**Drink-making SCARA robot arm**

**Who and why**
- Integrators who fit out unattended drinks counters need an arm that carries one cup between dispensers and the pick-up point.
- Each site has its own dispensers, so cup places are taught on site.
- 40 a year; a middle-priced product.

**Work**
- Payload 0.7 kg. A full cup weighs 0.5 kg.
- Cup: rim Ø98, Ø93 just below it, base Ø61, 118 mm tall, often wet.
- Cup places: along 1.3 m of counter, up to 450 mm either side of its centre line, cup base 30 to 330 mm above the top.
- Speed: 600 mm/s along the counter, 250 mm/s up and down.
- Cup centre within ±5 mm of its taught place.

**Room**
- The arm comes with its strip of counter: at most 2.1 m long and 550 mm deep.
- At most 720 mm above the counter top, and 150 mm from there down to the cabinet's shelf.
- At most 45 kg complete.

**Site**
- Bolts to the shelf with M6, reached from above only.
- Cabinet supply: 24 V DC, 480 W, part of it live during a stop; CAN bus.
- Milk, syrup and water get spilled. Spills must drain to a hose of 12 mm bore. Wiped daily.
- People lean on the counter: 100 N anywhere.
- Food-grade (NSF H1) lubricants.

**Safety**
- The counter is guarded. On a stop, everything rests within 0.5 s; the arm keeps its height and its cup.

**Maker**
- A small robot builder with machining, sheet-metal, printing and electronics benches, and suppliers for castings, mouldings, extrusions, gears, heat treatment and coatings.

**Design reasoning**

**What the arm must survive**

The payload weighs 6.9 N, so reach and snags size the structure, not lifting. The worst case is a cup catching under a dispenser during the lift. The lift driver trips at 30 N beyond the expected load. I allow 2.5 mm to stop, and estimate the fingers at 8 N/mm: 30 + 2.5 × 8 = 50 N at the cup. Trip and stiffness are still to be tested.

**1. Move the arm along the counter**

A fixed SCARA in the middle must reach the corners: √(650² + 450²) = 790 mm. A travelling one needs only the sideways 450 mm. I choose links of 230 and 170 mm and a cup 105 mm beyond the wrist: 505 mm. At 790 mm the payload's inertia would be 2.4 times as large.

The column travels 1,500 mm. Its foot passes between two counter boards as a 15 mm web in a 20 mm slot.

**2. Lift the whole arm, not the cup**

A quill at the wrist would need links above the highest cup, at 330 + 118 = 448 mm. Retracted, it would rise 300 mm more: 748 mm, over the limit. So a carriage lifts both links on a 40 × 40 column, with 355 mm of stroke.

The carriage runs on four grooved rollers on Ø6 stainless rods. A profile rail would carry more, but its screw pockets would collect syrup beside the drinks. With the arm stretched forward, each roller sees (50 × 0.584 + 10.7) / 0.089 / 2 = 0.22 kN along its axis. Stretched sideways, the arm's 33 N m loads two rollers radially with 33 / 0.089 = 0.37 kN each. The roller's 0.88 kN rating is radial, so the axial load needs a test.

**3. A track that takes spills**

Two stainless miniature rails stand 92 mm apart on a 1,660 mm aluminium beam. Stretched sideways, the arm's 33 N m puts about 360 N on each rail's two blocks. Stretched forward, about 40 N m over the blocks' 70 mm spacing puts 290 N on each block. They are rated 6.37 kN each. Both rail seats are milled in one set-up.

A stainless gutter under the whole slot falls 1% to a Ø12 spout. A shallow channel in the travel plate leads spills to it.

**4. Belts for both straight axes**

Both use 20 mm HTD 5M belts on 20-tooth pulleys, 100 mm a turn.

- Travel: about 9 kg reaches 600 mm/s in 0.25 s with 22 N. The geared servo gives 3 N m / 0.0159 m = 188 N; its limit is 180 N rated.
- Lift: about 4 kg with payload weighs 40 N, against 200 N rated. A 1.8 N m brake on the pulley shaft holds 113 N without power.

**5. Flat drives in shoulder and elbow**

The estimated inertia at full stretch is 0.33 kg m². Stopping from 120°/s in 0.25 s takes 0.33 × 2.09 / 0.25 = 2.8 N m. A Ø50 frameless motor gives 0.42 N m, so direct drive fails. A 12-tooth sun in a 96-tooth ring gives 9:1 and 3.8 N m before losses; I set 3.6.

The drum with gears and bearing takes 23 mm between its plates, because the motor is let into one of them; a bought actuator like the wrist's takes 43 mm there. Crossed roller bearings carry the snag:

| Joint | Moment | Rating |
|---|---|---|
| Shoulder | 50 × 0.505 + 8 = 33 N m | 176 N m |
| Elbow | 50 × 0.275 + 3 = 17 N m | 63 N m |

The elbow motor could sit at the shoulder and drive through a belt. But 0.5 kg at 230 mm adds only 0.026 kg m², so the elbow gets the same kind of drive, upside down, set to 2.1 N m. Stopping by itself, it needs about 0.8 N m. When both joints stop together, each also feels the other's inertia; the peak limits of 10 and 5 N m are there for that.

Absolute encoders between drum and link read the joint itself, so neither joint has to home. Gravity doesn't load these axes, so they have no brakes. The wrist is a bought 1.5 N m actuator, limited to 1 N m rated.

**6. Hold the cup by its taper**

Two fingers turn on meshing toothed hubs, driven by one 2 N m servo. A parallel slide would put sliding faces beside syrup. Each jaw presses with 1 N m / 0.105 m = 9.5 N. The cup widens upward at 7.7° a side; with friction of 0.3 the pair carries 2 × 9.5 × 0.45 = 8.6 N, against 6.9 N. Ribbed silicone pads drain the wet wall. Friction alone leaves no margin at 0.7 kg, so each jaw reaches up to a lip 1 mm under the cup's rim. The rim stands out 2.5 mm, and the lip catches 2 mm of it.

**7. A counter that comes off**

Each 18 mm plywood board lies on five folded bearers. Buttons slide into their slots, and one M5 screw locks the board. Spills would run off a plain board's outer edges, so aluminium strips, 8 mm wide and 6 mm high, are glued along its outer edge and both ends. Silicone seals their joints and the lock screw's head. With the boards off, the M6 bolts to the shelf are open from above.

**8. Power that survives a stop**

One 24 V rail feeds the drives and is cut 0.5 s after a stop. The second stays live for the joint electronics and the gripper, so the cup stays held. Two M23 sockets bring in power and CAN. Chains of radius 38 and 35 mm carry Ø6 cables, bent to at least 5.8 diameters and clamped at both ends. Free loops cross the turning joints.

**Making 40 a year**

- Plates, foot, blocks and shelf: 6061, milled. They carry bearings, screws and bending.
- Sleepers, end plates and small flat pieces: laser-cut; bearers, tray and gutter folded too.
- Link covers, lift motor housing and gripper: PA12, printed from powder. No mould to pay for, and bosses come free.
- Roller covers: PETG, filament-printed on their flat outer faces.
- Gears: steel; suns and planets hobbed and case-hardened, rings broached.
- Beam, column and the boards' rims: sawn extrusions. The column's lips are rolled over its rods.
- Bought: motors, brake, bearings, rails, belts, pulleys, chains, switches and connectors.

**Putting it together**

1. Screw beam to sleepers, fit rails, end plates, gutter and travel drive.
2. Build column, pulley shaft, foot and travel plate as one mast; set it on the rail blocks.
3. Fit travel belt, chain and bearers.
4. Build each joint drive on the bench as a closed cartridge, with H1 grease.
5. Run the carriage on from the top, close the column with its idler, and lay the belt ends into their clamps from the front.
6. Add brake, lift motor, electronics box and lift chain.
7. Fit upper arm, forearm and gripper, then the boards.

For service, the upper arm's cover comes off from above to reach the shoulder's output screws and the elbow's electronics. The elbow's output screws lie behind the forearm's under cover. A window in the lift motor housing opens onto the coupling screws.

**Check against the brief**

- Payload 0.7 kg: met by calculation, with the lips. If a fifth of the force is lost in the finger teeth, the pads' 8.6 N falls to 6.9 N, no margin, and reaching 250 mm/s upward in 0.25 s takes 0.7 × (9.8 + 1) = 7.6 N. The lips could carry all of it, 3.8 N each: 2 mm off the middle of a wall 43 mm long and 3 mm thick, that bends it with 3.8 × 2 / (43 × 3² / 6) = 0.12 MPa, very little for PA12. A full 0.5 kg cup has margin on the pads alone. The tall jaws' room at the dispensers has to be tried. So has their height at pick-up: a lip that closes more than 1 mm too high meets the rim's side, not its underside.
- Cup places: met. 1,500 mm along, 505 mm either side, cup base 23 to 378 mm high. Teaching them on site falls to the cabinet's controller; it isn't shown here and has to be worked out.
- Speeds: met along the counter, where the 200 W servo at its full 188 N could reach 200 / 188 = 1.06 m/s, against 0.6. The lift's 250 mm/s takes 150 rpm at its pulley; the actuator's speed under load isn't shown, and its maker has to confirm it before release.
- ±5 mm: to be tested. An estimated 15′ of gear play is 2.2 mm at full reach from the shoulder alone.
- Length and depth: met, 1,827 × 480 mm with the spout.
- Height: met, 642 mm above and 134 mm below.
- Mass: met on estimate, 35 to 40 kg.
- M6 from above: met, by ten Ø6.6 holes in the bearers' feet, open upward with the boards off.
- 24 V, 480 W and CAN: rated mechanical output is about 180 W; simultaneous peaks are to be tested.
- Spills: partly met. The boards' rims leave only the slot open, and what runs into it reaches the gutter and the 12 mm hose. But the boards lie level: a full cup's 0.5 l, spread over one board, would stand 0.5 / (0.222 × 1.784) = 1.3 mm deep, against 6 mm of rim, and so thin a layer can stay there until it is wiped into the slot. Draining the boards stays missed until the bearers are changed to give them a fall towards the slot. The lowest cup base, at 23 mm, passes 17 mm over the rims. The column stands over the gutter, so taking it out with the arm in place needs a trial, and so does the daily wiping round chains and cable loops.
- 100 N on the counter: to be tested; at a corner it pulls one button with about 140 N.
- H1 lubricant: met in the joint gears. Bought rails, bearings and the oil-soaked finger bush are still to be confirmed.
- Stop: ramps take 0.25 s by calculation; brake and grip are to be tested together.
- Price: not costed.

Other trade-offs: folded poses can bring the fingers to the column, so the controller must exclude them. Travel has no holding brake. The printed fingers need a snag test.

design.py (build123d, millimetres) builds the pieces and their assembly, and ends with product, the parts list, where each made piece names the folder of its shop programs. Its other words: bodies: what moves as one, the first standing still; joins: how the copies of a body hold; joints: a tree, each at 0 in the pose drawn; stops: copies that meet at the end of a range; couples: gears, screws, belts and cables; cables: drawn only; order: each copy with the way it comes from, and how far; show: about six seconds of the product at work; stands: false if it is held, hung or bolted down; mounted: what a wall, door or bench holds; slings: cloth or cord fast to two bodies; yearly: how many are made in a year; spec: the ratings, loads, sizes and flows of such a product; drives: what moves each axis; tools: tool points with their payload; tolerances: datums, sizes and fits that matter, by piece. Part 1 of 5:

FILE: design.py
"""Drink-making SCARA: a travelling column, a belt lift, two flat links, a wrist and a cup gripper."""

import functools
import math
from typing import NamedTuple

from build123d import *


# Heights count from the top of the counter boards; X runs across their slot, Y along it.
# A pair is a span (from, to) or a place; a profile is a list of (diameter, z).

# ---- Axes
UPPER_ARM, FOREARM, CUP_REACH = 230, 170, 105
SHOULDER_Y = -95
SHOULDER_POSE, ELBOW_POSE, WRIST_POSE = -102, 42, -30  # from straight ahead (-Y), and from the link before
SHOULDER_RANGE, ELBOW_RANGE, WRIST_RANGE = (-115, 100), (-140, 140), (-150, 150)
GRIP_RANGE = (-3, 25)  # the jaws touch the cup at 0 and shut on torque
TRAVEL_RANGE = (-700, 800)

# ---- Screws
PITCH = {2.5: 0.45, 3: 0.5, 4: 0.7, 5: 0.8, 6: 1, 8: 1.25}
CLEAR = {2.5: 2.9, 3: 3.4, 4: 4.5, 5: 5.5, 6: 6.6}
COUNTERBORE = {2.5: 5.2, 3: 6.5, 4: 8, 5: 10, 6: 11}
CAP_HEAD = {2.5: 4.5, 3: 5.5, 4: 7, 5: 8.5, 6: 10, 8: 13}
INSERT_LENGTH, STANDOFF_THREAD = 5, 6
LEAD_IN = 0.4  # chamfer at the mouth of a seat and the end of a shaft
EDGE_BREAK = 0.3  # on the cut edges of pieces that are too long for the tumbler
SLIP = 0.02  # comes off a spigot that is pushed home by hand
PRESS = 0.02  # comes off a seat that grips a bought pin or rod; half of it for a thin bearing ring
PRINT_GAP = 0.3

# ---- Counter boards and the track under them
BOARD_W, BOARD_T, SLOT_L, SLOT_W = 230, 18, 1800, 20
BOARD_RIM = (8, 6)  # width and height of the strips that keep spills from running off a board's outer edge and ends
BEAM_W, BEAM_Y, BEAM_Z = 112, (-790, 870), (-128, -88)  # up to the rails' seats
BEAM_DATUM, TROUGH_W, TROUGH_FLOOR = 1.5, 47, 5  # height of the shoulders that the rails lie against; the room for the gutter
BEAM_L, BEAM_TOP, TRACK_MID = BEAM_Y[1] - BEAM_Y[0], BEAM_Z[1] + BEAM_DATUM, sum(BEAM_Y) / 2
BEAM_CELLS = [(31.5, 10, 34), (46, 14, 24)]  # x, width, height
BEAM_PORT_X, BEAM_PORT_BOSS, BEAM_LAND = 37.5, 11, 8
SLEEPER_L, SLEEPER_W, NARROW_W, SLEEPER_T = 470, 120, 36, 6
SLEEPER_Y = (BEAM_Y[0], TRACK_MID, BEAM_Y[1])
COUNTER = SLEEPER_T - BEAM_Z[0]  # height of the boards' top over the cabinet's shelf
RAIL_X, RAIL_W, RAIL_H, RAIL_PITCH, RAIL_END, RAIL_SINK = 46, 15, 10, 40, 10, 4.5  # miniature 15 rail, as long as the beam
BLOCK_W, BLOCK_L, BLOCK_Z, BLOCK_HOLES = 32, 58.8, (4, 16), 25  # its long block
BLOCK_Y = (-45, 25)
TABLE_X, TABLE_Y, TABLE_T, TABLE_GROOVE = (-76, 106), (-75, 55), 12, 3.5  # travel plate
TABLE_DRAIN, TABLE_NOTCH = (36, 2), (92, 38)  # a channel that leads spills into the gutter; the corner that clears the servo mount
TABLE_Z = BEAM_Z[1] + BLOCK_Z[1]
END_T, END_TOP, END_BUFFER_Z, END_BUFFER, END_STUD = 8, -54, -64, 15, 10  # end plates and their rubber buffers
TRAVEL_SWITCH_AT = (-67, 828)  # on two standoffs, 1 mm under the chain arm's finger
GUTTER_W, GUTTER_H, GUTTER_T, GUTTER_Z, GUTTER_FALL = 44, 18, 1, -106.5, 0.01  # under the whole slot; its height and underside in the middle, and its fall to the near end
SPOUT = (12, 1, 25)  # diameter, wall and length; it takes the cabinet's drain hose of 12 bore
TRAY_X, TRAY_W, TRAY_H, TRAY_T, TRAY_Y = -94, 38, 14, 1.5, (-850, 100)
BEARER_X, BEARER_L, BEARER_FLANGE, BEARER_T, BEARER_HOLES, BEARER_PITCH = 175, 116, 30, 3, 84, 393
BEARER_SEAT, HOLD_DOWN, CLINCH_HOLE = 15, 25, 6.4  # the holes from the web; the M6 bolt into the cabinet from the middle; for an M5 clinch nut
STATIONS = [TRACK_MID + BEARER_PITCH * k for k in range(-2, 3)]  # where the bearers' feet stand
BUTTON_NECK, BUTTON_HEAD, BUTTON_SLOT = (8, BEARER_T + 0.2), (16, 2.5), 8.5  # the buttons under a board slide into slots of the bearers
BEARER_H = -BOARD_T - BEAM_Z[0]
INLET_HOLE, INLET_Z = 20.2, 40  # for an M23 socket's M20 thread, and its height on a bearer
IDLER_SET, TENSION_TRAVEL = 21, 6  # an idler's axis from its block's open face, and the way that two screws draw it
TRAVEL_BELT_X, TRAVEL_PULLEY_Y = 82, (BEAM_Y[0] - END_T - IDLER_SET, 896)
MOUNT_T, MOUNT_H, MOUNT_X, MOUNT_W, MOUNT_HOLES = 12, 72, 96, 76, 30  # servo mount
SERVO_FRAME, SERVO_PILOT, SERVO_CIRCLE, SERVO_SHAFT, SERVO_L = 60, 50, 70, 14, 122  # 60 frame
SERVO_SOCKETS, SOCKET_H = [((0, 67), 14), ((-11, 52), 8)], 6  # power and bus, home switch
ARM_X, ARM_Y, ARM_T, ARM_FINGER = (-110, -63), (-30, 14), 3, (16, 50)  # the chain's arm; width and end of its finger
SENSOR = (26, 14, 12)  # inductive home switch
SENSOR_HOLES, SENSOR_OFFSET = 14, 3.5

# ---- Belts: HTD 5M, 20 wide, on 20 teeth
BELT_W, BELT_PITCH, PULLEY_TEETH = 20, 5, 20
PULLEY_D, PULLEY_W, BELT_R = 30.7, 23, 17  # over the teeth; over the flanges; radius over the belt's back
BELT_T = BELT_R - PULLEY_D / 2
IDLER_BORE, IDLER_CORE, IDLER_L = 8, 16, 25
CLAMP_W, CLAMP_EAR, CLAMP_BASE, CLAMP_TEETH, CLAMP_GROOVE = 40, 5, (23.6, 7), 5, (3.2, 2.2)  # a top hat round the belt
CLAMP_HOLE_X, CLAMP_START, PULLEY_FLANGE = 16, 2, (35, 1)
CLAMP_L, CLAMP_WAY = CLAMP_TEETH * BELT_PITCH + 2, BELT_W + 0.4
CLAMP_REACH = CLAMP_START + CLAMP_L
TRAVEL_AXIS_Z = TABLE_Z - BELT_R
TRAVEL_CLAMP_Y = sum(TABLE_Y) / 2

# ---- Foot
FOOT_Y, FOOT_X, FOOT_Z, WEB_T, WEB_FILLET = (-68, 42), (-22, 30), (45, 53), 15, 5
CHEEK_T, CHEEK_KNEE, CHEEK_TOP, CHEEK_BROW = 10, 64, 106, -27
FOOT_BOTTOM = TABLE_Z + TABLE_T - TABLE_GROOVE
FOOT_SCREWS = [(0, FOOT_Y[0] + 13 + 28 * k) for k in range(4)]

# ---- Column
COLUMN, COLUMN_Z = 40, (100, 590)
ROD_D, ROD_X, ROD_Y, ROD_LIP, ROD_ROOM = 6, 17, -16, 17.8, 0.3
CHANNEL_W, CHANNEL_FLOOR, RETURN_W, RETURN_Y = 25, -11.5, 23, (-1, 14.5)  # the belt's ways, the rear one
SIDE_SLOT_Y, SIDE_SLOT, SIDE_CAVITY, SIDE_LIP = 4.5, 6, (4.7, 12), 1.8
SIDE_GROOVE_Y, SIDE_GROOVE = -3.5, (2, 1)  # between slot and rod; width and depth
SIDE_CELL = ((13.5, 17), (-9, -3.5))
CORE_PORTS, CORNER_PORTS = [(-6, -6), (6, -6)], [(-16, 16), (16, 16)]
END_BLOCK_Y, BLOCK_CHIN = (-27, 21), (8, 16)
BLOCK_ROOF = 4  # the core screws' heads under it stay above the pulley's flanges
BLOCK_FLUTES, BLOCK_FLUTE = (5, 5.5), (2.5, 1)  # on the blocks' fronts: count and pitch; width and depth
BLOCK_NOTCH_Y, BLOCK_NOTCH_H, BLOCK_DIMPLE = (-4, 5, 14), 6, (7, 9, 3)  # low in the idler block's sides; y, height and diameter of a blind hole there
WHEEL_ROOM, WHEEL_ROOM_R, BELT_WAY, BELT_SLOT = 41, 5.2, 38, 6.5  # across a flanged pulley's pocket, and across both runs of the belt
IDLER_BLOCK_H, IDLER_ROOF, TENSION_X = 48, 5.5, 16
LIFT_AXIS_Y, LIFT_AXIS_Z, IDLER_Z = -4, 76, COLUMN_Z[1] + IDLER_SET
BLOCK_FRONT_SCREWS, COLUMN_BOLT_HOLE = [(-16, -6), (16, -6)], 4.8
FACE_SCREWS = [(14, 14), (14, -14), (-14, 14)]  # in both sides of the drive block, from the pulley's axis
BUFFER, BUFFER_AT, BUFFER_PEG = (9, 6.5, 10), [(-15.5, -23.5), (15.5, -23.5)], (3, 4)
SHAFT_D, SHAFT_X, SHAFT_BEARING, SHAFT_SPACER = 10, (-40, 46), (10, 19, 5), (13, 2.5)
SHAFT_SEAT = SHAFT_BEARING[1] - PRESS / 2
SHAFT_SPIGOT, SHAFT_FLOAT = SHAFT_BEARING[1] - PRINT_GAP, 0.2  # spigots of motor housing and foot hold the outer rings between them, with this end float
KEY, PULLEY_KEY_L, BRAKE_KEY_L, BRAKE_KEY_X, KEYWAY_DEPTH = 3, 16, 10, 38, 1.8  # DIN 6885
FLAT_DEPTH, FLAT_L = 0.5, 12  # under set screws
BRAKE_D, BRAKE_L, BRAKE_CIRCLE, BRAKE_HUB = 58, 20, 50, 16  # the slim kind that is sold for robot joints
HOOD_X, HOOD_Y, HOOD_Z, HOOD_WALL, HOOD_R = 53, (-36, 42), (44, CHEEK_TOP), 2, 7  # the brake's cover; level with the cheek, it leaves the lower buffers their stroke
HOOD_GAP = 0.2  # its roof is hollowed over the brake
HOOD_SCREWS = [(33, 54), (33, 98)]
HOOD_VENT = (42.5, 85, 7)  # x, z and diameter
LIFT_SWITCH_Z, FLAG_END, FLAG_H = 135, 9, 40  # at the low stop the flag covers the switch's whole face, 1 mm from it

# ---- Lift motor: z runs to the left from the drive block
NECK_D, NECK_L, NECK_FLARE, BARREL_D, BARREL_Z = 52, 26, (62, 40), 92, (58, 112)
RIBS, RIB_FIRST, RIB_PITCH, RIB_GROOVE = 5, 74, 8, (3.5, 2)
WINDOW_Z, WINDOW_H, WINDOW_NOTCH = (10, 39), 18, 7
SCALLOP_ANGLE, SCALLOP_D, SCALLOP_DEPTH = 50, 16, 2.5  # along the barrel, from the flare to the first groove
RIM_HOLES, RIM_HOLE = (-68, -78), (2, 3)  # their angles; diameter and depth
NECK_BORE, NECK_FLOOR, HUB_ROOM = 30, 8, (40, 52)
ACTUATOR_D, ACTUATOR_Z, ACTUATOR_CAP, ACTUATOR_CIRCLE = 80, (64, 109), (66, 9), 73
VENT_RINGS, VENT_HOLE = [(30, 20), (37, 24), (44, 28)], (2.4, 1.5)  # in the actuator's cap: circle and count; diameter and depth
STUB_FLANGE, STUB_CIRCLE, STUB_END, STUB_PILOT = (34, 5), 24, 30, (12, 2)
COUPLING_D, COUPLING_Z, COUPLING_SCREW = 25, (10, 40), 5
COUPLING_HUB = 11  # each shaft ends 1 mm short of the spider

# ---- Blue box
BOX_X, BOX_Y, BOX_Z, BOX_WALL, BOX_BASE, BOX_R = (-42, 19), (20, 48), (102, 203), 2, 3, 4
BOX_COVER_SCREWS = [(-34, 116), (-34, 184)]
BOX_SCREWS = [(0, 130), (0, 175)]
HUB_BOARD, HUB_BOARD_T, HUB_BOARD_AT, HUB_STAND = (42, 84), 1.6, (-6, 156), 6
HUB_PATTERN = [(u, v) for u in (-17, 17) for v in (-26, 38)]
BOX_MOUTH = (-28, 14)  # cable notch
HUB_PLUGS = {"feed": (8.6, -42), "carriage": (-9.8, -42), "actuator": (8, -12), "brake": (-13, -11), "switch": (-13, -3), "earth": (-17, -19)}  # their mouths
HUB_PLUG_PINS = {"feed": 4, "carriage": 3, "actuator": 6}  # in a row
PLUG_PITCH, PLUG_PEG, PLUG_PEG_SET, LEAD_HOLE = 3, 3, (2.15, 4.6), 1.6  # Micro-Fit 3.0: its pegs stand in from the end pins and from the mouth

# ---- Cable chains
CHAIN_W, CHAIN_H, CHAIN_PITCH, CHAIN_WALL, CHAIN_BAR, CHAIN_TONGUE, CHAIN_HOLES = 28, 20, 17, 3, 9, 20, 18
LIFT_CHAIN_X, LIFT_CHAIN_Y, LIFT_CHAIN_R, LIFT_CHAIN_Z, LIFT_CHAIN_LEGS = 63, 1, 35, 400, (269, 131)
CHAIN_SEAM, CHAIN_PIVOT = 0.6, 5  # the joint between two links' side plates, and the pin's eye beside it
TRAVEL_CHAIN_Y, TRAVEL_CHAIN_R, TRAVEL_CHAIN_LEGS = -392, 38, (442, 374)
RISER_W, RISER_H = 30, BEAM_Z[0] + TRAY_T + 2 * TRAVEL_CHAIN_R - TABLE_Z  # under the travel chain's moving end
BUS_WAY, EARTH_WAY = (6, -2.5), (3, 4)  # a cable's diameter and its place across a chain
SADDLE_L, SADDLE_H, SADDLE_SEAT, SADDLE_SQUEEZE = 12, 10, 8, 0.5  # a clamp on each end bracket presses the cables' jackets so far
ANCHOR_T, ANCHOR_Z = 7, (80, 101)

# ---- Carriage and shoulder housing
CARRIAGE_W, CARRIAGE_Z, CARRIAGE_T, CARRIAGE_LEDGE = 72, (207, 322), 12, 1.5
CARRIAGE_BACK = LIFT_AXIS_Y - BELT_R
CARRIAGE_FRONT = CARRIAGE_BACK - CARRIAGE_T
LIFT_RANGE = (COLUMN_Z[0] + BUFFER[2] - CARRIAGE_Z[0], COLUMN_Z[1] - BUFFER[2] - CARRIAGE_Z[1])
LIFT_CLAMP_Z, BELT_WINDOW, KEEPER_L, KEEPER_BRIDGE = 260, 78, 54, (18, 4)  # the belt's ends are laid into their clamps through this window, and a keeper shuts it
ROLLER_D, ROLLER_W, ROLLER_GROOVE, ROLLER_CORE, ROLLER_STUD, ROLLER_Z = 17, 8, 14, 9, 10, (220, 309)
ROLLER_LAND, SPANNER_ROOM = 5, 9  # under and round the nuts of the right pair, whose eccentric studs take up the play
ROLLER_X = ROD_X + (ROD_D + ROLLER_GROOVE) / 2
SIDE_Y, SIDE_T, SIDE_CAP = (-47, -3), 2.5, (22, -11)  # roller covers; their end caps reach to this x and y
SIDE_SCREWS = {-1: [(-27, 232), (-27, 283)], 1: [(-27, 232), (-27, 262)]}  # left and right
STRIP_W, STRIP_T, STRIP_SCREWS, SIDE_HOLES = 7, 3, (231, 283, 305), (216, 223, 291, 298)
BRACKET_T, BRACKET_Z, TAB_Z, TAB_END, EARTH_AT = 3, (222, 284), (240, 284), 100, (91, 258)
RING_LUG_T, RING_LUG_L = 1.6, 14  # ring terminal of the earth lead
SHELF_W, SHELF_Z, SHELF_PAD, LUG_X, LUG_Z = 82, (309, 322), 297, (24, 35.5), 285
SHELF_SCREWS_HIGH, SHELF_SCREWS_LOW = [(-8, 315), (8, 315)], [(-29.5, 292), (29.5, 292)]
HOUSING_WALL, HOUSING_BLEND, CHEEK_FRONT, CHEEK_HIGH = 3, 3, -107, 315
SLOPE_TOP, SLOPE_FOOT = 294, -70  # the oblique face starts at this height and ends at this y
CABLE_SLOT, CABLE_SLOT_Z, SEAM_X, SEAM = 13, (248, 277), 14.5, 0.6  # two seams run from this x at the top to the slot
CABLE_PORT = (-68, 226, 16)  # y, z, diameter
HOUSING_SCREWS, HOUSING_BOSS = [(x, z) for x in (-29, 29) for z in (247, 276)], 10


# ---- Joint drive of shoulder and elbow: z runs from the output to the motor
class Drive(NamedTuple):
    """The sizes in which the two drives differ: the shoulder has the larger output bearing."""
    drum: float
    sunk: float  # how far the drum reaches into its plate; its output face lies at -sunk
    rings: float  # outside of clamp ring, ring gear and end shield
    bearing: tuple  # bore, outside and width of the crossed roller bearing
    race: float  # its rollers' circle
    lands: tuple  # the shoulders under its inner and its outer ring end at these diameters
    stop: tuple  # radius, diameter and length of the stop pin


SHOULDER_DRIVE = Drive(drum=80, sunk=8, rings=68, bearing=(30, 55, 10), race=42.1, lands=(36, 48), stop=(24.4, 6, 14))
ELBOW_DRIVE = Drive(drum=66, sunk=0, rings=62, bearing=(25, 41, 8), race=32.7, lands=(30, 37), stop=(23.7, 4, 16))
DRUM_H, DRUM_LIP, DRUM_WALL, DRUM_ROOM, JOINT_GAP = 23, 37, 2, 0.3, 1  # its wall round the rings, and the room round that in the shelf
BOLT_EDGE, BOLT_HOLE, BOLT_THREAD = 3, CLEAR[3], 7  # the six M3 bolts stand so far in from the rings' outside, and are tightened to 1 N m
STACK_DOWEL_ANGLE, STACK_DOWEL_L, STACK_DOWEL_HOLE = 30, 28, 3.2  # a dowel on the bolts' circle clocks the drum, the three rings and the plate
CROSS_REAR = 10.5
DRUM_STEP, DRUM_REAR = CROSS_REAR - 0.15, DRUM_H - 0.4  # the bolts nip the bearing and the stack, and don't bear on these faces
CLAMP_RING_Z, RING_Z, SHIELD_FLOOR = (CROSS_REAR, 13.5), (13.5, 19.5), 21.5
MODULE, SUN_TEETH, PLANET_TEETH, SHIFT, BACKLASH = 0.5, 12, 42, 0.3, 0.03
RING_TEETH = SUN_TEETH + 2 * PLANET_TEETH
RATIO = 1 + RING_TEETH / SUN_TEETH
PLANET_ORBIT = MODULE * (SUN_TEETH + PLANET_TEETH) / 2
SMALL_BEARING, SMALL_RACE = (5, 11, 5), (6.8, 9.6)  # 685
SMALL_SEAT = SMALL_BEARING[1] - PRESS / 2
RING_PLAY, SHIELD_GRIP = SLIP / 2, 2 * PRESS  # in the drum; the pressed shield makes the unit a cartridge
PLANET_Z, SUN_TOP, SUN_END = (14, 19), 20.5, 37.8
CARRIER_END, CARRIER_FLANGE, SPIGOT_D, SPIGOT_DEPTH = -3, 34, 25, 2.2  # its end counts from the drum's output face
COLLAR_D, COLLAR_NOSE = 29.6, 3.5
# The output's absolute encoder is a matched pair: a two-track disc let into the link, and a reader let into the drum's face
DISC, DISC_SINK, DISC_ROOM = (30, 42, 1.4), 1, 44  # bore, outside and thickness
READER, READER_R, READER_GAP = (10, 11, 1.8), 15.4, 0.3  # its chip lies over both tracks
READER_SINK = DISC[2] - DISC_SINK + READER_GAP + READER[2] - JOINT_GAP
READER_ANGLE, READER_CHANNEL = 150, 4.4  # its lead leaves by a hole on the bolts' circle, which the reader's glue seals
OUTPUT_CIRCLE, DOWEL_D, DOWEL_L, DOWEL_R = 16, 3, 10, 8.5
STOP_ANGLE, STOP_PROUD, STOP_DEPTH, STOP_PLAY, STOP_MARGIN = 195, 5.7, 6, 0.4, 2  # the pin runs in a groove behind the link's axis, 2 degrees past each end of the range
STATOR_D, STATOR_BORE, WINDING_D, WINDING_OVER, STATOR_Z, ROTOR_D, ROTOR_BORE = 50, 35, 46.8, 4, 26.5, 33.8, 26
SHOULDER_STACK, ELBOW_STACK = 14, 8
SHIELD_HUB, SHIELD_SPIGOT_BORE, ROTOR_SPACER, SHIM = 15, 47.8, 2, 0.5
ROTOR_BEARING_Z = (SUN_TOP, SUN_TOP + SMALL_BEARING[2] + ROTOR_SPACER)
HUB_FLOOR = ROTOR_BEARING_Z[1] + SMALL_BEARING[2] + SHIM
HUB_CUP, HUB_FLANGE, HUB_NOSE, MAGNET = 18, 29, 10, (6, 2)
DRIVER_X, DRIVER_W, DRIVER_T, DRIVER_NOSE, DRIVER_TAIL, STANDOFF_H = (-46, 22), 47, 1.2, 8, (8, 56), 8
DRIVER_HOLES = [(x, side * y) for x, y in ((-22, 20), (-42, 24.5)) for side in (-1, 1)]
DRIVER_PLUG_Y, UPRIGHT_X, READER_PLUG = 14, -42.5, (-28.9, -20.2)  # the bus sockets stand either side of the motor's; the first row of the shoulder's upright ones

# ---- Links: x runs from a link's own axis to the next
PLATE_T, LID_H, LID_CHAMFER, LID_WALL = 11, 12.5, 5, 1.6
UPPER_W, FORE_W = 66, 54
UPPER_Z = SHELF_Z[1] + DRUM_H + JOINT_GAP
FORE_Z = UPPER_Z - DRUM_H - JOINT_GAP - PLATE_T
UPPER_LID_SCREWS = [(-18, 0), (UPPER_ARM, -28.5), (UPPER_ARM, 28.5), (104, 0)]
FORE_LID_SCREWS = [(FOREARM + 13, -18), (FOREARM + 13, 18), (44, 0)]
UPPER_POCKETS, FORE_POCKET, POCKET_FLOOR, POCKET_R = [(34, 96), (112, 156)], (100, 142), 3, 6
UPPER_POCKET_W, FORE_POCKET_W = 40, 34
UPPER_WINDOW, FORE_WINDOW = (120, 152, 26), (54, 86, 28)  # cable ways: from, to, width
LATCH_WINDOW = (170, 194, 40)  # under the latches of the elbow's plugs, for a finger
BELLY_X, BELLY_DEEP, BELLY_SHALLOW, BELLY_RIM, BELLY_INSET, BELLY_STEP, BELLY_WALL = (42, 218), 23, 10.5, 6, 14, 172, 2
BELLY_RELIEF = ELBOW_RANGE[1] + 2 * STOP_MARGIN  # the folded forearm clears it when the elbow lies on its stop pin
BELLY_SCREWS = [(x, y) for x in (58, 119) for y in (-26, 26)]
BELLY_INLET, BELLY_OUTLET = (84, 22), (182, 14)  # x and length; the folded forearm passes clear of the outlet
TRAY_DEEP, TRAY_CHAMFER = 10, 4  # the forearm's under cover
TRAY_SCREWS, TRAY_INLET = [(-17, 0), (128, -21.5), (128, 21.5)], (20, 0)
NODE, NODE_X = (36, 22, 9), 121  # the gripper's supply module

# ---- Cable clips, which keep the pull of the moving loops off the plugs
CLIP_W, CLIP_T, CLIP_REACH, LARGE_CLIP, SMALL_CLIP, FEED_CLIP = 10, 1.2, (8, 13), 10, 8, 6

# ---- Wrist and gripper: z runs up from the gripper housing's underside
WRIST_D, WRIST_H, WRIST_SEAMS, WRIST_NOTCH, WRIST_FLANGE = 54, 43, (38.5, 14.3), (4.5, 3), (30, 1)
WRIST_CIRCLE, WRIST_PILOT, WRIST_OUTPUT_CIRCLE = 32, (20, 2), 20
LAMP_ANGLE, LAMP_DROP, LAMP = 80, 6, (5, 7)
GRIPPER_D, GRIPPER_H, GRIPPER_LID, GRIPPER_FLOOR, GRIPPER_WALL, GRIPPER_FLAT = 62, 61, 8, 7, 2.4, 29
GRIPPER_Z = FORE_Z - WRIST_H - WRIST_FLANGE[1] - GRIPPER_H
GRIPPER_WINDOW = (10, (22, 50))
GRIPPER_SCREWS = [(x, y) for x in (-21, 21) for y in (-14.5, 14.5)]
WIRE_PORT = (-28, 0, 6)  # x, y and width of the notch in the lid
GRIP_SERVO, GRIP_SERVO_NOSE, HORN_D, HORN_CIRCLE = (24.7, 45.2, 35), 10.1, 20, 14
GRIP_SERVO_SCREWS = [(x, y) for x in (-9.5, 9.5) for y in (-1, 18)]
FINGER_MODULE, FINGER_TEETH, FINGER_BACKLASH = 2, 14, 0.15
PIVOT_Y = FINGER_MODULE * FINGER_TEETH / 2
FINGER_T, FINGER_GAP, FINGER_HUB, STEM_CHAMFER = 10, 0.5, 16.5, 1.5
PIVOT_BORE, PIVOT_OD, PIVOT_L, PIVOT_FLANGE, PIVOT_T, PIVOT_CH = 8, 12, 8, 16, 2, 0.4  # the idle finger stands on this bush's flange
PIVOT_WASHER, PIVOT_PLAY, PIVOT_END_PLAY, BUSH_SINK = (5.3, 15, 1), 0.03, 0.2, 1  # and the flange on this ISO 7093 washer, which is screwed against the post's end
POST_FLANGE, POST_STEP, GRIP_SERVO_SEAT = (28, 4.5), 11, 3  # two of the servo's screws clamp the post into the housing's floor
STEM = [(22, 9), (28, 5), (58, 7), (65, 17), (72, -5), (20, -6), (12, -9)]  # along the finger, and outward from the pivot's line; it ends inside the jaw
STEM_FILLET, JAW_Z, JAW_RIDGE = 12, -8, 3.5
JAW = [(14, 49, 6), (32, 52, 25), (50, 52.5, 34), (74, 52.5, 40), (104, 52, 40), (125, 50, 27), (141, 48.5, 23)]  # angle round the cup, radius, height
PAD_ARC, PAD_H, PAD_T, PAD_SQUEEZE = (35, 135), 20, 1.5, 0.5  # rubber lining of the jaws
PAD_RIBS, PAD_GROOVE = 5, (1.5, 0.8)  # they drain a wet cup's wall
JAW_LIP_ARC, JAW_LIP_Z, JAW_LIP_T, JAW_LIP_GAP = (65, 115), (25, 28), 3, 1  # under the cup's rim; thickness of the wall that bears it, and its gap to the cup's wall
CUP_Z, CUP_BASE, CUP_TOP, CUP_RIM, CUP_WALL = (-86, 32), 61, 93, 98, 0.5


# ---- Places and features
def ring_of(circle, count, start=0):
    turns = [math.radians(start + 360 * k / count) for k in range(count)]
    return [(circle / 2 * math.cos(t), circle / 2 * math.sin(t)) for t in turns]


def about(centre, points):
    return [(centre[0] + u, centre[1] + v) for u, v in points]


def both(size):
    return -size / 2, size / 2


def across(centre, size):
    return centre - size / 2, centre + size / 2


def facing(axis, sign):
    """Gives the function that turns points on a face into places whose z points out of it."""
    def places(level, points):
        way = [sign * (k == axis) for k in range(3)]
        return [Location(Plane((*p[:axis], level, *p[axis:]), z_dir=way)) for p in points]
    return places


def frame(origin, x, z):
    return Location(Plane(origin, x_dir=x, z_dir=z))


X, Y, Z = Vector(1, 0, 0), Vector(0, 1, 0), Vector(0, 0, 1)
right, left, back, front, up, down = (facing(axis, sign) for axis in range(3) for sign in (1, -1))
ORIGIN = [(0, 0)]
CUT = Mode.SUBTRACT


def block(x, y, z, mode=Mode.ADD):
    x, y, z = sorted(x), sorted(y), sorted(z)
    with Locations((x[0], y[0], z[0])):
        Box(x[1] - x[0], y[1] - y[0], z[1] - z[0], align=Align.MIN, mode=mode)


def pad(x, y, z, radius, mode=Mode.ADD):
    with BuildSketch(Plane.XY.offset(z[0])) as outline:
        with Locations((sum(x) / 2, sum(y) / 2)):
            RectangleRounded(x[1] - x[0], y[1] - y[0], radius)
    extrude(outline.sketch, z[1] - z[0], mode=mode)


def prism(plane, corners, span, mode=Mode.ADD):
    with BuildSketch(plane.offset(span[0])) as outline:
        Polygon(*corners, align=None)
    extrude(outline.sketch, span[1] - span[0], dir=plane.z_dir, mode=mode)


def stud(places, d, height, mode=Mode.ADD):
    with Locations(*places):
        Cylinder(d / 2, height, align=(Align.CENTER, Align.CENTER, Align.MIN), mode=mode)


def disc(d, z, mode=Mode.ADD):
    stud(up(z[0], ORIGIN), d, z[1] - z[0], mode)


def turned(profile, mode=Mode.ADD):
    with BuildSketch(Plane.XZ) as half:
        Polygon(*[(d / 2, z) for d, z in profile], align=None)
    revolve(half.sketch, Axis.Z, mode=mode)


def drill(places, d, depth):
    with Locations(*places):
        Cylinder(d / 2, depth, align=(Align.CENTER, Align.CENTER, Align.MAX), mode=CUT)


def countersink(places, d, mouth):
    with Locations(*places):
        Cone(d / 2, mouth / 2, (mouth - d) / 2, align=(Align.CENTER, Align.CENTER, Align.MAX), mode=CUT)


def seat(places, d, depth):
    """A bore with a lead-in."""
    drill(places, d, depth)
    countersink(places, d, d + 2 * LEAD_IN)


def tap(places, size, depth):
    """A blind thread, drilled three pitches deeper."""
    drill(places, size, depth)
    drill(places, size - PITCH[size], depth + 3 * PITCH[size])


def clear(places, size, depth, sunk=0):
    drill(places, CLEAR[size], depth)
    if sunk:
        drill(places, COUNTERBORE[size], sunk)


def flush(places, size, depth):
    clear(places, size, depth)
    countersink(places, CLEAR[size], 2.24 * size)


def insert_holes(places, size, depth=INSERT_LENGTH + 1.5):
    drill(places, size + 1, depth)


def sleeve(bore, d, z, lead=LEAD_IN):
    """The profile of a ring with broken outer edges."""
    return [(bore, z[0]), (d - 2 * lead, z[0]), (d, z[0] + lead), (d, z[1] - lead), (d - 2 * lead, z[1]), (bore, z[1])]


def folded(plane, line, thickness, span):
    """Sheet bent along its middle line, with one thickness as the inner radius."""
    with BuildSketch(plane.offset(span[0])) as section:
        with BuildLine():
            FilletPolyline(*line, radius=1.5 * thickness)
        trace(line_width=thickness)
    extrude(section.sketch, span[1] - span[0], dir=plane.z_dir)


def gear_outline(module, teeth, shift, thinning, tip=1, root=1.25):
    """Involute teeth of 20 degrees with round roots, the first on +X; tip and root in modules."""
    pressure, pitch = math.radians(20), module * teeth / 2
    base = pitch * math.cos(pressure)
    outer, inner = pitch + module * (shift + tip), pitch + module * (shift - root)
    thickness = module * (math.pi / 2 + 2 * shift * math.tan(pressure)) - thinning

    def flank(radius, tooth, side):
        roll = math.acos(min(base / radius, 1))
        half = thickness / (2 * pitch) + math.tan(pressure) - pressure - math.tan(roll) + roll
        angle = 2 * math.pi * tooth / teeth + side * half
        return radius * math.cos(angle), radius * math.sin(angle), 0

    start, edges = max(base, inner), []
    radii = (start, (start + outer) / 2, outer)
    for k in range(teeth):
        edges.append(Edge.make_three_point_arc(*[flank(r, k, -1) for r in radii]))
        edges.append(Edge.make_line(flank(outer, k, -1), flank(outer, k, 1)))
        edges.append(Edge.make_three_point_arc(*[flank(r, k, 1) for r in reversed(radii)]))
        edges.append(Edge.make_three_point_arc(flank(start, k, 1), flank(inner, k + 0.5, 0), flank(start, k + 1, -1)))
    return Face(Wire(edges))


def slot_face(length, width, z):
    with BuildSketch(Plane.XY.offset(z)) as outline:
        with Locations((length / 2, 0)):
            SlotCenterToCenter(length, width)
    return outline.sketch


def shell_body(length, width, wall_z, crown_z, start_z=0, mode=Mode.ADD):
    """A round-ended cover: upright as far as wall_z, then chamfered at 45 degrees to crown_z."""
    narrow = width - 2 * abs(crown_z - wall_z)
    loft([slot_face(length, w, z) for w, z in ((width, start_z), (width, wall_z), (narrow, crown_z))], ruled=True, mode=mode)


# ---- Hole patterns that two pieces share
RAIL_HOLES = list(range(RAIL_END - BEAM_L // 2, BEAM_L // 2, RAIL_PITCH))
RAIL_SCREWS = [(x, TRACK_MID + y) for x in both(2 * RAIL_X) for y in RAIL_HOLES]
BLOCK_CENTRES = [(x, y) for x in both(2 * RAIL_X) for y in BLOCK_Y]
BLOCK_PATTERN = [(u, v) for u in both(BLOCK_HOLES) for v in both(BLOCK_HOLES)]
BLOCK_SCREWS = [p for centre in BLOCK_CENTRES for p in about(centre, BLOCK_PATTERN)]
SLEEPER_PLACES = (*SLEEPER_Y, *STATIONS[1::2])  # the three wide sleepers, then the two narrow ones
BEAM_SCREWS = [[(x, y) for x in both(2 * RAIL_X) for y in ys] for ys in ((15, 45), (-45, 45), (-45, -15), (0,), (0,))]  # on each of them
BEAM_PORTS = [(x, sum(BEAM_Z) / 2) for x in both(2 * BEAM_PORT_X)]
END_BUFFERS = [(x, END_BUFFER_Z) for x in both(2 * RAIL_X)]
BEARER_PATTERN = [(x, BEARER_SEAT) for x in both(BEARER_HOLES)]
BOARD_X = (SLOT_W + BOARD_W) / 2
BOARD_PILOTS = [(BEARER_X + BEARER_HOLES / 2 - BOARD_X, y - TRACK_MID - 2 * BEARER_SEAT) for y in STATIONS]
BOARD_LOCK = [(BEARER_X - BOARD_X, BOARD_PILOTS[0][1])]  # one screw from above keeps a board from sliding back
TONGUE_HOLES = [(u, 0) for u in both(CHAIN_HOLES)]
TRAVEL_TONGUES = [(TRAY_X, TRAVEL_CHAIN_Y + leg + CHAIN_TONGUE / 2) for leg in TRAVEL_CHAIN_LEGS]  # the fixed end, then the moving one
LIFT_TONGUES = [(LIFT_CHAIN_X, LIFT_CHAIN_Z - leg - CHAIN_TONGUE / 2) for leg in LIFT_CHAIN_LEGS]
TRAY_SCREWS_AT = [about(centre, TONGUE_HOLES) for centre in ((TRAY_X, TRAY_Y[0] + 15), TRAVEL_TONGUES[0])]
ARM_CHAIN_SCREWS = about(TRAVEL_TONGUES[1], TONGUE_HOLES)
ARM_SCREWS = [(TABLE_X[0] + 7, y) for y in (ARM_Y[0] + 8, ARM_Y[1] - 8)]
IDLER_BLOCK_SCREWS = [(TRAVEL_BELT_X + x, TRAVEL_AXIS_Z + LIFT_AXIS_Y - y) for x, y in CORNER_PORTS]  # on the idler plate
TENSION_SCREWS = [(x, LIFT_AXIS_Y) for x in both(2 * TENSION_X)]
MOUNT_SCREWS = [(MOUNT_X + MOUNT_T / 2, TRAVEL_PULLEY_Y[1] + v) for v in both(MOUNT_HOLES)]
MOUNT_AXIS = TRAVEL_AXIS_Z - BEAM_Z[0]
SWITCH_POSTS = about(TRAVEL_SWITCH_AT, [(0, v) for v in both(SENSOR_HOLES)])
CLAMP_SCREWS = [(u, v) for v in both(2 * CLAMP_START + CLAMP_L) for u in both(2 * CLAMP_HOLE_X)]
KEEPER_SCREWS = [(u, 0) for u in both(2 * CLAMP_HOLE_X)]
KEEPER_T = CARRIAGE_T + KEEPER_BRIDGE[1]
LIFT_AXIS = (LIFT_AXIS_Y, LIFT_AXIS_Z)
BRAKE_SCREWS = ring_of(BRAKE_CIRCLE, 3, 90)
ROLLERS = [(x, z) for x in both(2 * ROLLER_X) for z in ROLLER_Z]
ANCHOR_Y = LIFT_CHAIN_Y + LIFT_CHAIN_R + CHAIN_H / 2
ANCHOR_SCREWS, TAB_SCREWS = (about(centre, TONGUE_HOLES) for centre in LIFT_TONGUES)
STRIP_Y = SIDE_Y[1] - STRIP_W / 2
OUTPUT_SCREWS = ring_of(OUTPUT_CIRCLE, 4, 45)
PLANET_PINS = ring_of(2 * PLANET_ORBIT, 3)
WRIST_SCREWS = ring_of(WRIST_CIRCLE, 4)
WRIST_OUTPUT_SCREWS = ring_of(WRIST_OUTPUT_CIRCLE, 4, 45)
HORN_SCREWS = ring_of(HORN_CIRCLE, 4, 45)
NODE_SCREWS = [(NODE_X + u, 0) for u in both(NODE[0] - 8)]
CARRIAGE_CLIP = Pos(-10, -19, KEEPER_T), LARGE_CLIP  # on the belt keeper
TABLE_CLIP, FOOT_CLIP = (frame((-46, 46, TABLE_T), -Y, Z), FEED_CLIP), (frame((-7, FOOT_Y[1], FOOT_Z[0]), X, Y), FEED_CLIP)
UPPER_CLIPS = (frame((106, 0, 0), Y, -Z), LARGE_CLIP), (frame((163, -DRIVER_PLUG_Y, PLATE_T), Y, Z), SMALL_CLIP)
FORE_CLIP = frame((93, 3, PLATE_T), Y, Z), SMALL_CLIP


def on_bolt_circle(drive, count=6, start=0):
    return ring_of(drive.rings - 2 * BOLT_EDGE, count, start)


def stack_dowel(drive):
    return on_bolt_circle(drive, 1, STACK_DOWEL_ANGLE)


def reader_lead(drive):
    return on_bolt_circle(drive, 1, READER_ANGLE)


def clip_hole(place, d):
    return place * Pos(d / 2 + CLIP_REACH[0], 0)


def clip_head(place, d):
    return clip_hole(place, d) * Pos(0, 0, 2 * CLIP_T)


# ---- Track
@functools.cache
def beam_section():
    with BuildSketch() as section:
        with Locations((0, BEAM_DATUM / 2)):
            RectangleRounded(BEAM_W, BEAM_TOP - BEAM_Z[0], 1)
        with Locations((0, BEAM_TOP - sum(BEAM_Z) / 2)):
            RectangleRounded(TROUGH_W, 2 * (BEAM_TOP - BEAM_Z[0] - TROUGH_FLOOR), 2, mode=CUT)
        for x, width, height in BEAM_CELLS:
            with Locations((x, 0), (-x, 0)):
                RectangleRounded(width, height, 2, mode=CUT)
        with Locations((BEAM_PORT_X, 0), (-BEAM_PORT_X, 0)):
            Circle(BEAM_PORT_BOSS / 2)
            Circle((6 - PITCH[6]) / 2, mode=CUT)
    return section.sketch


def make_beam():
    """Both rails' seats and shoulders are milled in one set-up."""
    with BuildPart() as beam:
        extrude(Plane.XZ.offset(-BEAM_Y[1]) * Pos(0, sum(BEAM_Z) / 2) * beam_section(), BEAM_L)
        for side in (-1, 1):
            block((side * (RAIL_X - RAIL_W / 2), side * BEAM_W), BEAM_Y, (BEAM_Z[1], BEAM_TOP), CUT)
        drill(up(BEAM_Z[1], RAIL_SCREWS), 3, BEAM_LAND)
        drill(down(BEAM_Z[0], [p for y, row in zip(SLEEPER_PLACES, BEAM_SCREWS) for p in about((0, y), row)]), 5, BEAM_LAND)
        drill(front(BEAM_Y[0], BEAM_PORTS) + back(BEAM_Y[1], BEAM_PORTS), 6, 15)
    return beam.part


def sleeper_body(width, station, beam_screws):
    """A plate on which the track stands; the feet of two bearers lie on it at y = station."""
    pad(both(SLEEPER_L), both(width), (0, SLEEPER_T), 4)
    flush(down(0, beam_screws), 5, SLEEPER_T)
    drill(up(SLEEPER_T, [(x + u, station) for x in both(2 * BEARER_X) for u in both(BEARER_HOLES)]), 5, SLEEPER_T)
    clear(up(SLEEPER_T, [(x, station) for x in both(2 * (BEARER_X + HOLD_DOWN))]), 6, SLEEPER_T)


def make_sleeper(index):
    """The near (0), middle (1) or far (2) one."""
    centre = (0, -SLEEPER_Y[index])
    with BuildPart() as sleeper:
        sleeper_body(SLEEPER_W, STATIONS[2 * index] - SLEEPER_Y[index], BEAM_SCREWS[index] + about(centre, MOUNT_SCREWS if index == 2 else []))
        drill(up(SLEEPER_T, about(centre, [*TRAY_SCREWS_AT, SWITCH_POSTS][index])), 3, SLEEPER_T)
    return sleeper.part


def make_narrow_sleeper():
    with BuildPart() as sleeper:
        sleeper_body(NARROW_W, 0, BEAM_SCREWS[-1])
    return sleeper.part


BEARER_LINE = [(BEARER_FLANGE, BEARER_T / 2), (0, BEARER_T / 2), (0, BEARER_H - BEARER_T / 2), (-BEARER_FLANGE, BEARER_H - BEARER_T / 2)]
BOARD_BUTTON = [(CLEAR[4], 0), (BUTTON_NECK[0], 0), BUTTON_NECK, (BUTTON_HEAD[0] - 2 * LEAD_IN, BUTTON_NECK[1]),
                *sleeve(CLEAR[4], BUTTON_HEAD[0], (BUTTON_NECK[1], BUTTON_NECK[1] + BUTTON_HEAD[1]))[2:]]


def make_bearer():
    """The track is bolted down through its foot, from above, before the boards are laid."""
    with BuildPart() as bearer:
        folded(Plane.YZ, BEARER_LINE, BEARER_T, both(BEARER_L))
        clear(up(BEARER_T, BEARER_PATTERN), 5, BEARER_T)
        clear(up(BEARER_T, [(HOLD_DOWN, BEARER_SEAT)]), 6, BEARER_T)
        with BuildSketch(Plane.XY.offset(BEARER_H)):
            with Locations((BEARER_HOLES / 2, -BEARER_FLANGE)):
                SlotCenterToCenter(2 * (BEARER_FLANGE - BEARER_SEAT), BUTTON_SLOT, rotation=90)
                Rectangle(BUTTON_SLOT + 1, BUTTON_SLOT + 1, rotation=45)  # lead-in
        extrude(amount=-BEARER_T, mode=CUT)
        drill(up(BEARER_H, [(0, -BEARER_SEAT)]), CLINCH_HOLE, BEARER_T)
        drill(back(BEARER_T / 2, [(0, INLET_Z)]), INLET_HOLE, BEARER_T)
    return bearer.part


def make_counter_board():
    with BuildPart() as board:
        block(both(BOARD_W), both(SLOT_L), (-BOARD_T, 0))
        drill(down(-BOARD_T, BOARD_PILOTS), 3, BOARD_T - 2.5)
        flush(up(0, BOARD_LOCK), 5, BOARD_T)
    return board.part


def make_board_rim():
    """Glued and sealed along a board's outer edge."""
    with BuildPart() as rim:
        block(both(BOARD_RIM[0]), both(SLOT_L), (0, BOARD_RIM[1]))
        chamfer(rim.edges().filter_by(Axis.Y).group_by(Axis.Z)[-1], 1)
    return rim.part


def make_end_rim():
    """From the board's rim to the slot."""
    with BuildPart() as rim:
        block(both(BOARD_W - BOARD_RIM[0]), both(BOARD_RIM[0]), (0, BOARD_RIM[1]))
        chamfer(rim.edges().filter_by(Axis.X).group_by(Axis.Z)[-1], 1)
    return rim.part


def make_board_button():
    return make_turned(BOARD_BUTTON)


def channel_line(width, height, thickness):
    side = (width - thickness) / 2
    return [(-side, height), (-side, thickness / 2), (side, thickness / 2), (side, height)]


GUTTER_RIM = [(y, GUTTER_H - GUTTER_FALL * y) for y in both(SLOT_L)]  # it lies level when the floor has its fall
SPOUT_Z = SPOUT[0] / 2


def make_gutter():
    """It lies in the notches of the end plates, along the beam's trough, and lifts out to be washed. Drawn with its floor level."""
    high = 2 * GUTTER_H
    with BuildPart() as gutter:
        folded(Plane.XZ, channel_line(GUTTER_W, high, GUTTER_T), GUTTER_T, both(SLOT_L))
        prism(Plane.YZ, GUTTER_RIM + [(y, high) for y, _ in GUTTER_RIM[::-1]], both(GUTTER_W), CUT)
    return gutter.part


def make_gutter_end():
    """Drawn flat: y is the height on the gutter. Two more stand under the floor, either side of the far end plate, and keep the gutter from sliding."""
    with BuildPart() as end:
        pad(both(GUTTER_W), (0, GUTTER_RIM[1][1]), (0, GUTTER_T), GUTTER_T / 2)
    return end.part


def make_gutter_outlet():
    """The wall at the low end; its hole is level with the floor."""
    with BuildPart() as end:
        pad(both(GUTTER_W), (-2, GUTTER_RIM[0][1]), (0, GUTTER_T), GUTTER_T / 2)
        drill(up(GUTTER_T, [(0, SPOUT_Z)]), SPOUT[0] - 2 * SPOUT[1], GUTTER_T)
    return end.part


def make_gutter_spout():
    return make_ring(SPOUT[0] - 2 * SPOUT[1], SPOUT[0], (0, SPOUT[2]))


def make_chain_tray():
    with BuildPart() as tray:
        folded(Plane.XZ, channel_line(TRAY_W, TRAY_H, TRAY_T), TRAY_T, (-TRAY_Y[1], -TRAY_Y[0]))
        clear(up(TRAY_T, about((-TRAY_X, 0), TRAY_SCREWS_AT[0] + TRAY_SCREWS_AT[1])), 3, TRAY_T)
    return tray.part


def end_plate_body(reach, low_side):
    """Drawn flat: y is the height on the track. The gutter lies on the notch's edge, so far from the track's middle."""
    pad((-BEAM_W / 2, reach), (BEAM_Z[0] + 2, END_TOP), (0, END_T), 4)
    pad(both(GUTTER_W + 1), (GUTTER_Z + GUTTER_FALL * low_side, 0), (0, END_T), 2, CUT)
    clear(up(END_T, BEAM_PORTS), 6, END_T)
    drill(up(END_T, END_BUFFERS), 4, END_T)


def make_end_plate():
    with BuildPart() as plate:
        end_plate_body(BEAM_W / 2, BEAM_L / 2)
    return plate.part


def make_idler_plate():
    """The near end plate: the belt passes through it to the idler block, and pulls that against it."""
    with BuildPart() as plate:
        end_plate_body(TRAVEL_BELT_X + COLUMN / 2 + 2, -BEAM_L / 2 - END_T)
        pad(across(TRAVEL_BELT_X, IDLER_L), across(TRAVEL_AXIS_Z, BELT_WAY), (0, END_T), 2, CUT)
        drill(up(END_T, IDLER_BLOCK_SCREWS), 4, END_T)
    return plate.part


def make_servo_mount():
    """Drawn flat: y is the height over the sleeper."""
    with BuildPart() as mount:
        pad(both(MOUNT_W), (0, MOUNT_H), (0, MOUNT_T), 3)
        seat(up(MOUNT_T, [(0, MOUNT_AXIS)]), SERVO_PILOT, MOUNT_T)
        clear(up(MOUNT_T, about((0, MOUNT_AXIS), ring_of(SERVO_CIRCLE, 4, 45))), 5, MOUNT_T)
        tap(front(0, [(y - TRAVEL_PULLEY_Y[1], MOUNT_T / 2) for _, y in MOUNT_SCREWS]), 5, 11.5)
    return mount.part


RECESS_L, RECESS_R = 2 * (CLAMP_REACH + 3.5), 3.2


def clamp_seat(place, thickness):
    """Recesses for two belt clamps' ears, under a plate whose face is z = 0 of place."""
    with BuildSketch(Plane(place)) as recesses:
        with Locations(*[(x, 0) for x in both((BELT_W + CLAMP_W + 1) / 2)]):
            RectangleRounded((CLAMP_W + 1 - BELT_W) / 2, RECESS_L, RECESS_R)
    extrude(recesses.sketch, CLAMP_EAR, mode=CUT)
    clear([place * p for p in up(thickness, CLAMP_SCREWS)], 4, thickness)

def make_travel_plate():
    with BuildPart() as plate:
        pad(TABLE_X, TABLE_Y, (0, TABLE_T), 5)
        pad((TABLE_NOTCH[0], 2 * TABLE_X[1]), (TABLE_NOTCH[1], 2 * TABLE_Y[1]), (0, TABLE_T), 6.5, CUT)
        block(both(TABLE_DRAIN[0]), TABLE_Y, (TABLE_T - TABLE_DRAIN[1], TABLE_T), CUT)
        block(both(WEB_T + 0.1), TABLE_Y, (TABLE_T - TABLE_GROOVE, TABLE_T), CUT)
        clear(up(TABLE_T, BLOCK_SCREWS), 3, TABLE_T, sunk=5.5)
        clear(down(0, FOOT_SCREWS), 6, TABLE_T, sunk=3)
        clamp_seat(Pos(TRAVEL_BELT_X, TRAVEL_CLAMP_Y), TABLE_T)
        clear(up(TABLE_T, ARM_SCREWS), 3, TABLE_T, sunk=ARM_T)
        drill([clip_hole(*TABLE_CLIP)], 4, TABLE_T)
    return plate.part


def make_chain_arm():
    with BuildPart() as arm:
        pad(ARM_X, ARM_Y, (0, ARM_T), 3)
        pad((ARM_X[1] - ARM_FINGER[0], ARM_X[1]), (ARM_Y[0], ARM_FINGER[1]), (0, ARM_T), 3)  # the home switch's flag
        drill(up(ARM_T, ARM_SCREWS + ARM_CHAIN_SCREWS), 3, ARM_T)
    return arm.part


def make_chain_riser():
    with BuildPart() as riser:
        block(both(RISER_W), both(CHAIN_TONGUE), (0, RISER_H))
        clear(up(RISER_H, TONGUE_HOLES), 3, RISER_H)
    return riser.part


def make_cable_clamp():
    """Strain relief: the two screws of a chain's end bracket draw it down on the cables, which run along y."""
    with BuildPart() as clamp:
        pad(both(CHAIN_W), both(SADDLE_L), (0, SADDLE_H), 2)
        with BuildSketch(Plane.XZ):
            for d, x in (BUS_WAY, EARTH_WAY):
                with Locations((x, 0)):
                    SlotOverall(2 * (d - SADDLE_SQUEEZE), d + PRINT_GAP, rotation=90)
        extrude(amount=SADDLE_L / 2, both=True, mode=CUT)
        clear(up(SADDLE_H, TONGUE_HOLES), 3, SADDLE_H, sunk=SADDLE_H - SADDLE_SEAT)
    return clamp.part


def make_belt_clamp():
    """The belt's back lies on the carriage at z = 0, and its teeth in the grooves."""
    with BuildPart() as clamp:
        block(both(CLAMP_W), (0, CLAMP_L), (0, CLAMP_EAR))
        block(both(CLAMP_BASE[0]), (0, CLAMP_L), (-CLAMP_BASE[1], 0))
        block(both(CLAMP_WAY), (0, CLAMP_L), (-BELT_T, CLAMP_EAR), CUT)
        with BuildSketch(Plane.XY.offset(-BELT_T)):
            with Locations((0, CLAMP_L / 2)), GridLocations(0, BELT_PITCH, 1, CLAMP_TEETH):
                SlotOverall(BELT_W + 0.2, CLAMP_GROOVE[0])
        extrude(amount=-CLAMP_GROOVE[1], mode=CUT)
        drill(up(CLAMP_EAR, [(x, CLAMP_L / 2) for x in both(2 * CLAMP_HOLE_X)]), 4, CLAMP_EAR)
    return clamp.part


# ---- Column
FOOT_SPIGOT_X = PULLEY_W / 2 + SHAFT_SPACER[1] + SHAFT_BEARING[2] + SHAFT_FLOAT


def make_foot():
    cheek = (FOOT_X[1] - CHEEK_T, FOOT_X[1])
    with BuildPart() as foot:
        block(both(WEB_T), FOOT_Y, (FOOT_BOTTOM, FOOT_Z[0]))
        block(FOOT_X, FOOT_Y, FOOT_Z)
        fillet([e for e in foot.edges().filter_by(Axis.Y) if e.center().Z == FOOT_Z[0] and abs(e.center().X) < WEB_T], WEB_FILLET)
        prism(Plane.YZ, [(FOOT_Y[0], FOOT_Z[1]), (FOOT_Y[1], FOOT_Z[1]), (FOOT_Y[1], CHEEK_TOP), (CHEEK_BROW, CHEEK_TOP), (FOOT_Y[0], CHEEK_KNEE)], cheek)
        tap(down(FOOT_BOTTOM, FOOT_SCREWS), 6, 17)
        tap([clip_hole(*FOOT_CLIP)], 4, 8)
        flush(down(FOOT_Z[0], BLOCK_FRONT_SCREWS), 4, FOOT_Z[1] - FOOT_Z[0])
        drill(down(FOOT_Z[0], CORNER_PORTS), COLUMN_BOLT_HOLE, FOOT_Z[1] - FOOT_Z[0])
        stud(left(cheek[0], [LIFT_AXIS]), SHAFT_SPIGOT, cheek[0] - FOOT_SPIGOT_X)
        drill(right(cheek[1], [LIFT_AXIS]), BRAKE_HUB + 0.5, cheek[1] - FOOT_SPIGOT_X)
        flush(right(cheek[1], about(LIFT_AXIS, FACE_SCREWS)), 4, CHEEK_T)
        drill(right(cheek[1], about(LIFT_AXIS, BRAKE_SCREWS) + HOOD_SCREWS[1:]), 3, CHEEK_T)
        tap(right(cheek[1], HOOD_SCREWS[:1]), 3, 7)
    return foot.part


@functools.cache
def column_section(as_extruded=False):
    """The rods' grooves leave the die open; a rod is laid in from the side, and the lips are rolled down on it."""
    half = COLUMN / 2
    with BuildSketch() as section:
        RectangleRounded(COLUMN, COLUMN, 1.5)
        with Locations((0, CHANNEL_FLOOR)):
            Rectangle(CHANNEL_W, half, align=(Align.CENTER, Align.MAX), mode=CUT)
        with Locations((0, sum(RETURN_Y) / 2)):
            RectangleRounded(RETURN_W, RETURN_Y[1] - RETURN_Y[0], 1, mode=CUT)
        for side in (-1, 1):
            with Locations((side * (ROD_LIP + half / 2), CHANNEL_FLOOR - half / 2)):
                Rectangle(half, half, mode=CUT)  # way for the rollers
            with Locations((side * ROD_X, ROD_Y)):
                Circle(ROD_D / 2, mode=CUT)
            if as_extruded:
                with Locations((side * (ROD_X + ROD_D / 2), ROD_Y)):
                    SlotCenterToCenter(ROD_D - ROD_ROOM, ROD_D + ROD_ROOM, mode=CUT)
            with Locations((side * half, SIDE_SLOT_Y)):
                Rectangle(2 * SIDE_LIP, SIDE_SLOT, mode=CUT)
            with Locations((side * half, SIDE_GROOVE_Y)):
                RectangleRounded(2 * SIDE_GROOVE[1], SIDE_GROOVE[0], 0.5, mode=CUT)
            with Locations((side * (half - SIDE_LIP - SIDE_CAVITY[0] / 2), SIDE_SLOT_Y)):
                RectangleRounded(*SIDE_CAVITY, 0.8, mode=CUT)
            with Locations((side * sum(SIDE_CELL[0]) / 2, sum(SIDE_CELL[1]) / 2)):
                RectangleRounded(*[b - a for a, b in SIDE_CELL], 1, mode=CUT)
        for size, ports in ((5, CORE_PORTS), (4, CORNER_PORTS)):
            with Locations(*ports):
                Circle((size - PITCH[size]) / 2, mode=CUT)
    return section.sketch


def make_column(as_extruded=False):
    with BuildPart() as column:
        extrude(Plane.XY.offset(COLUMN_Z[0]) * column_section(as_extruded), COLUMN_Z[1] - COLUMN_Z[0])
        drill(down(COLUMN_Z[0], CORE_PORTS), 5, 14)
        drill(down(COLUMN_Z[0], CORNER_PORTS) + up(COLUMN_Z[1], CORNER_PORTS), 4, 15)
        drill(back(COLUMN / 2, BOX_SCREWS), 4, COLUMN / 2 - RETURN_Y[1])
    return column.part
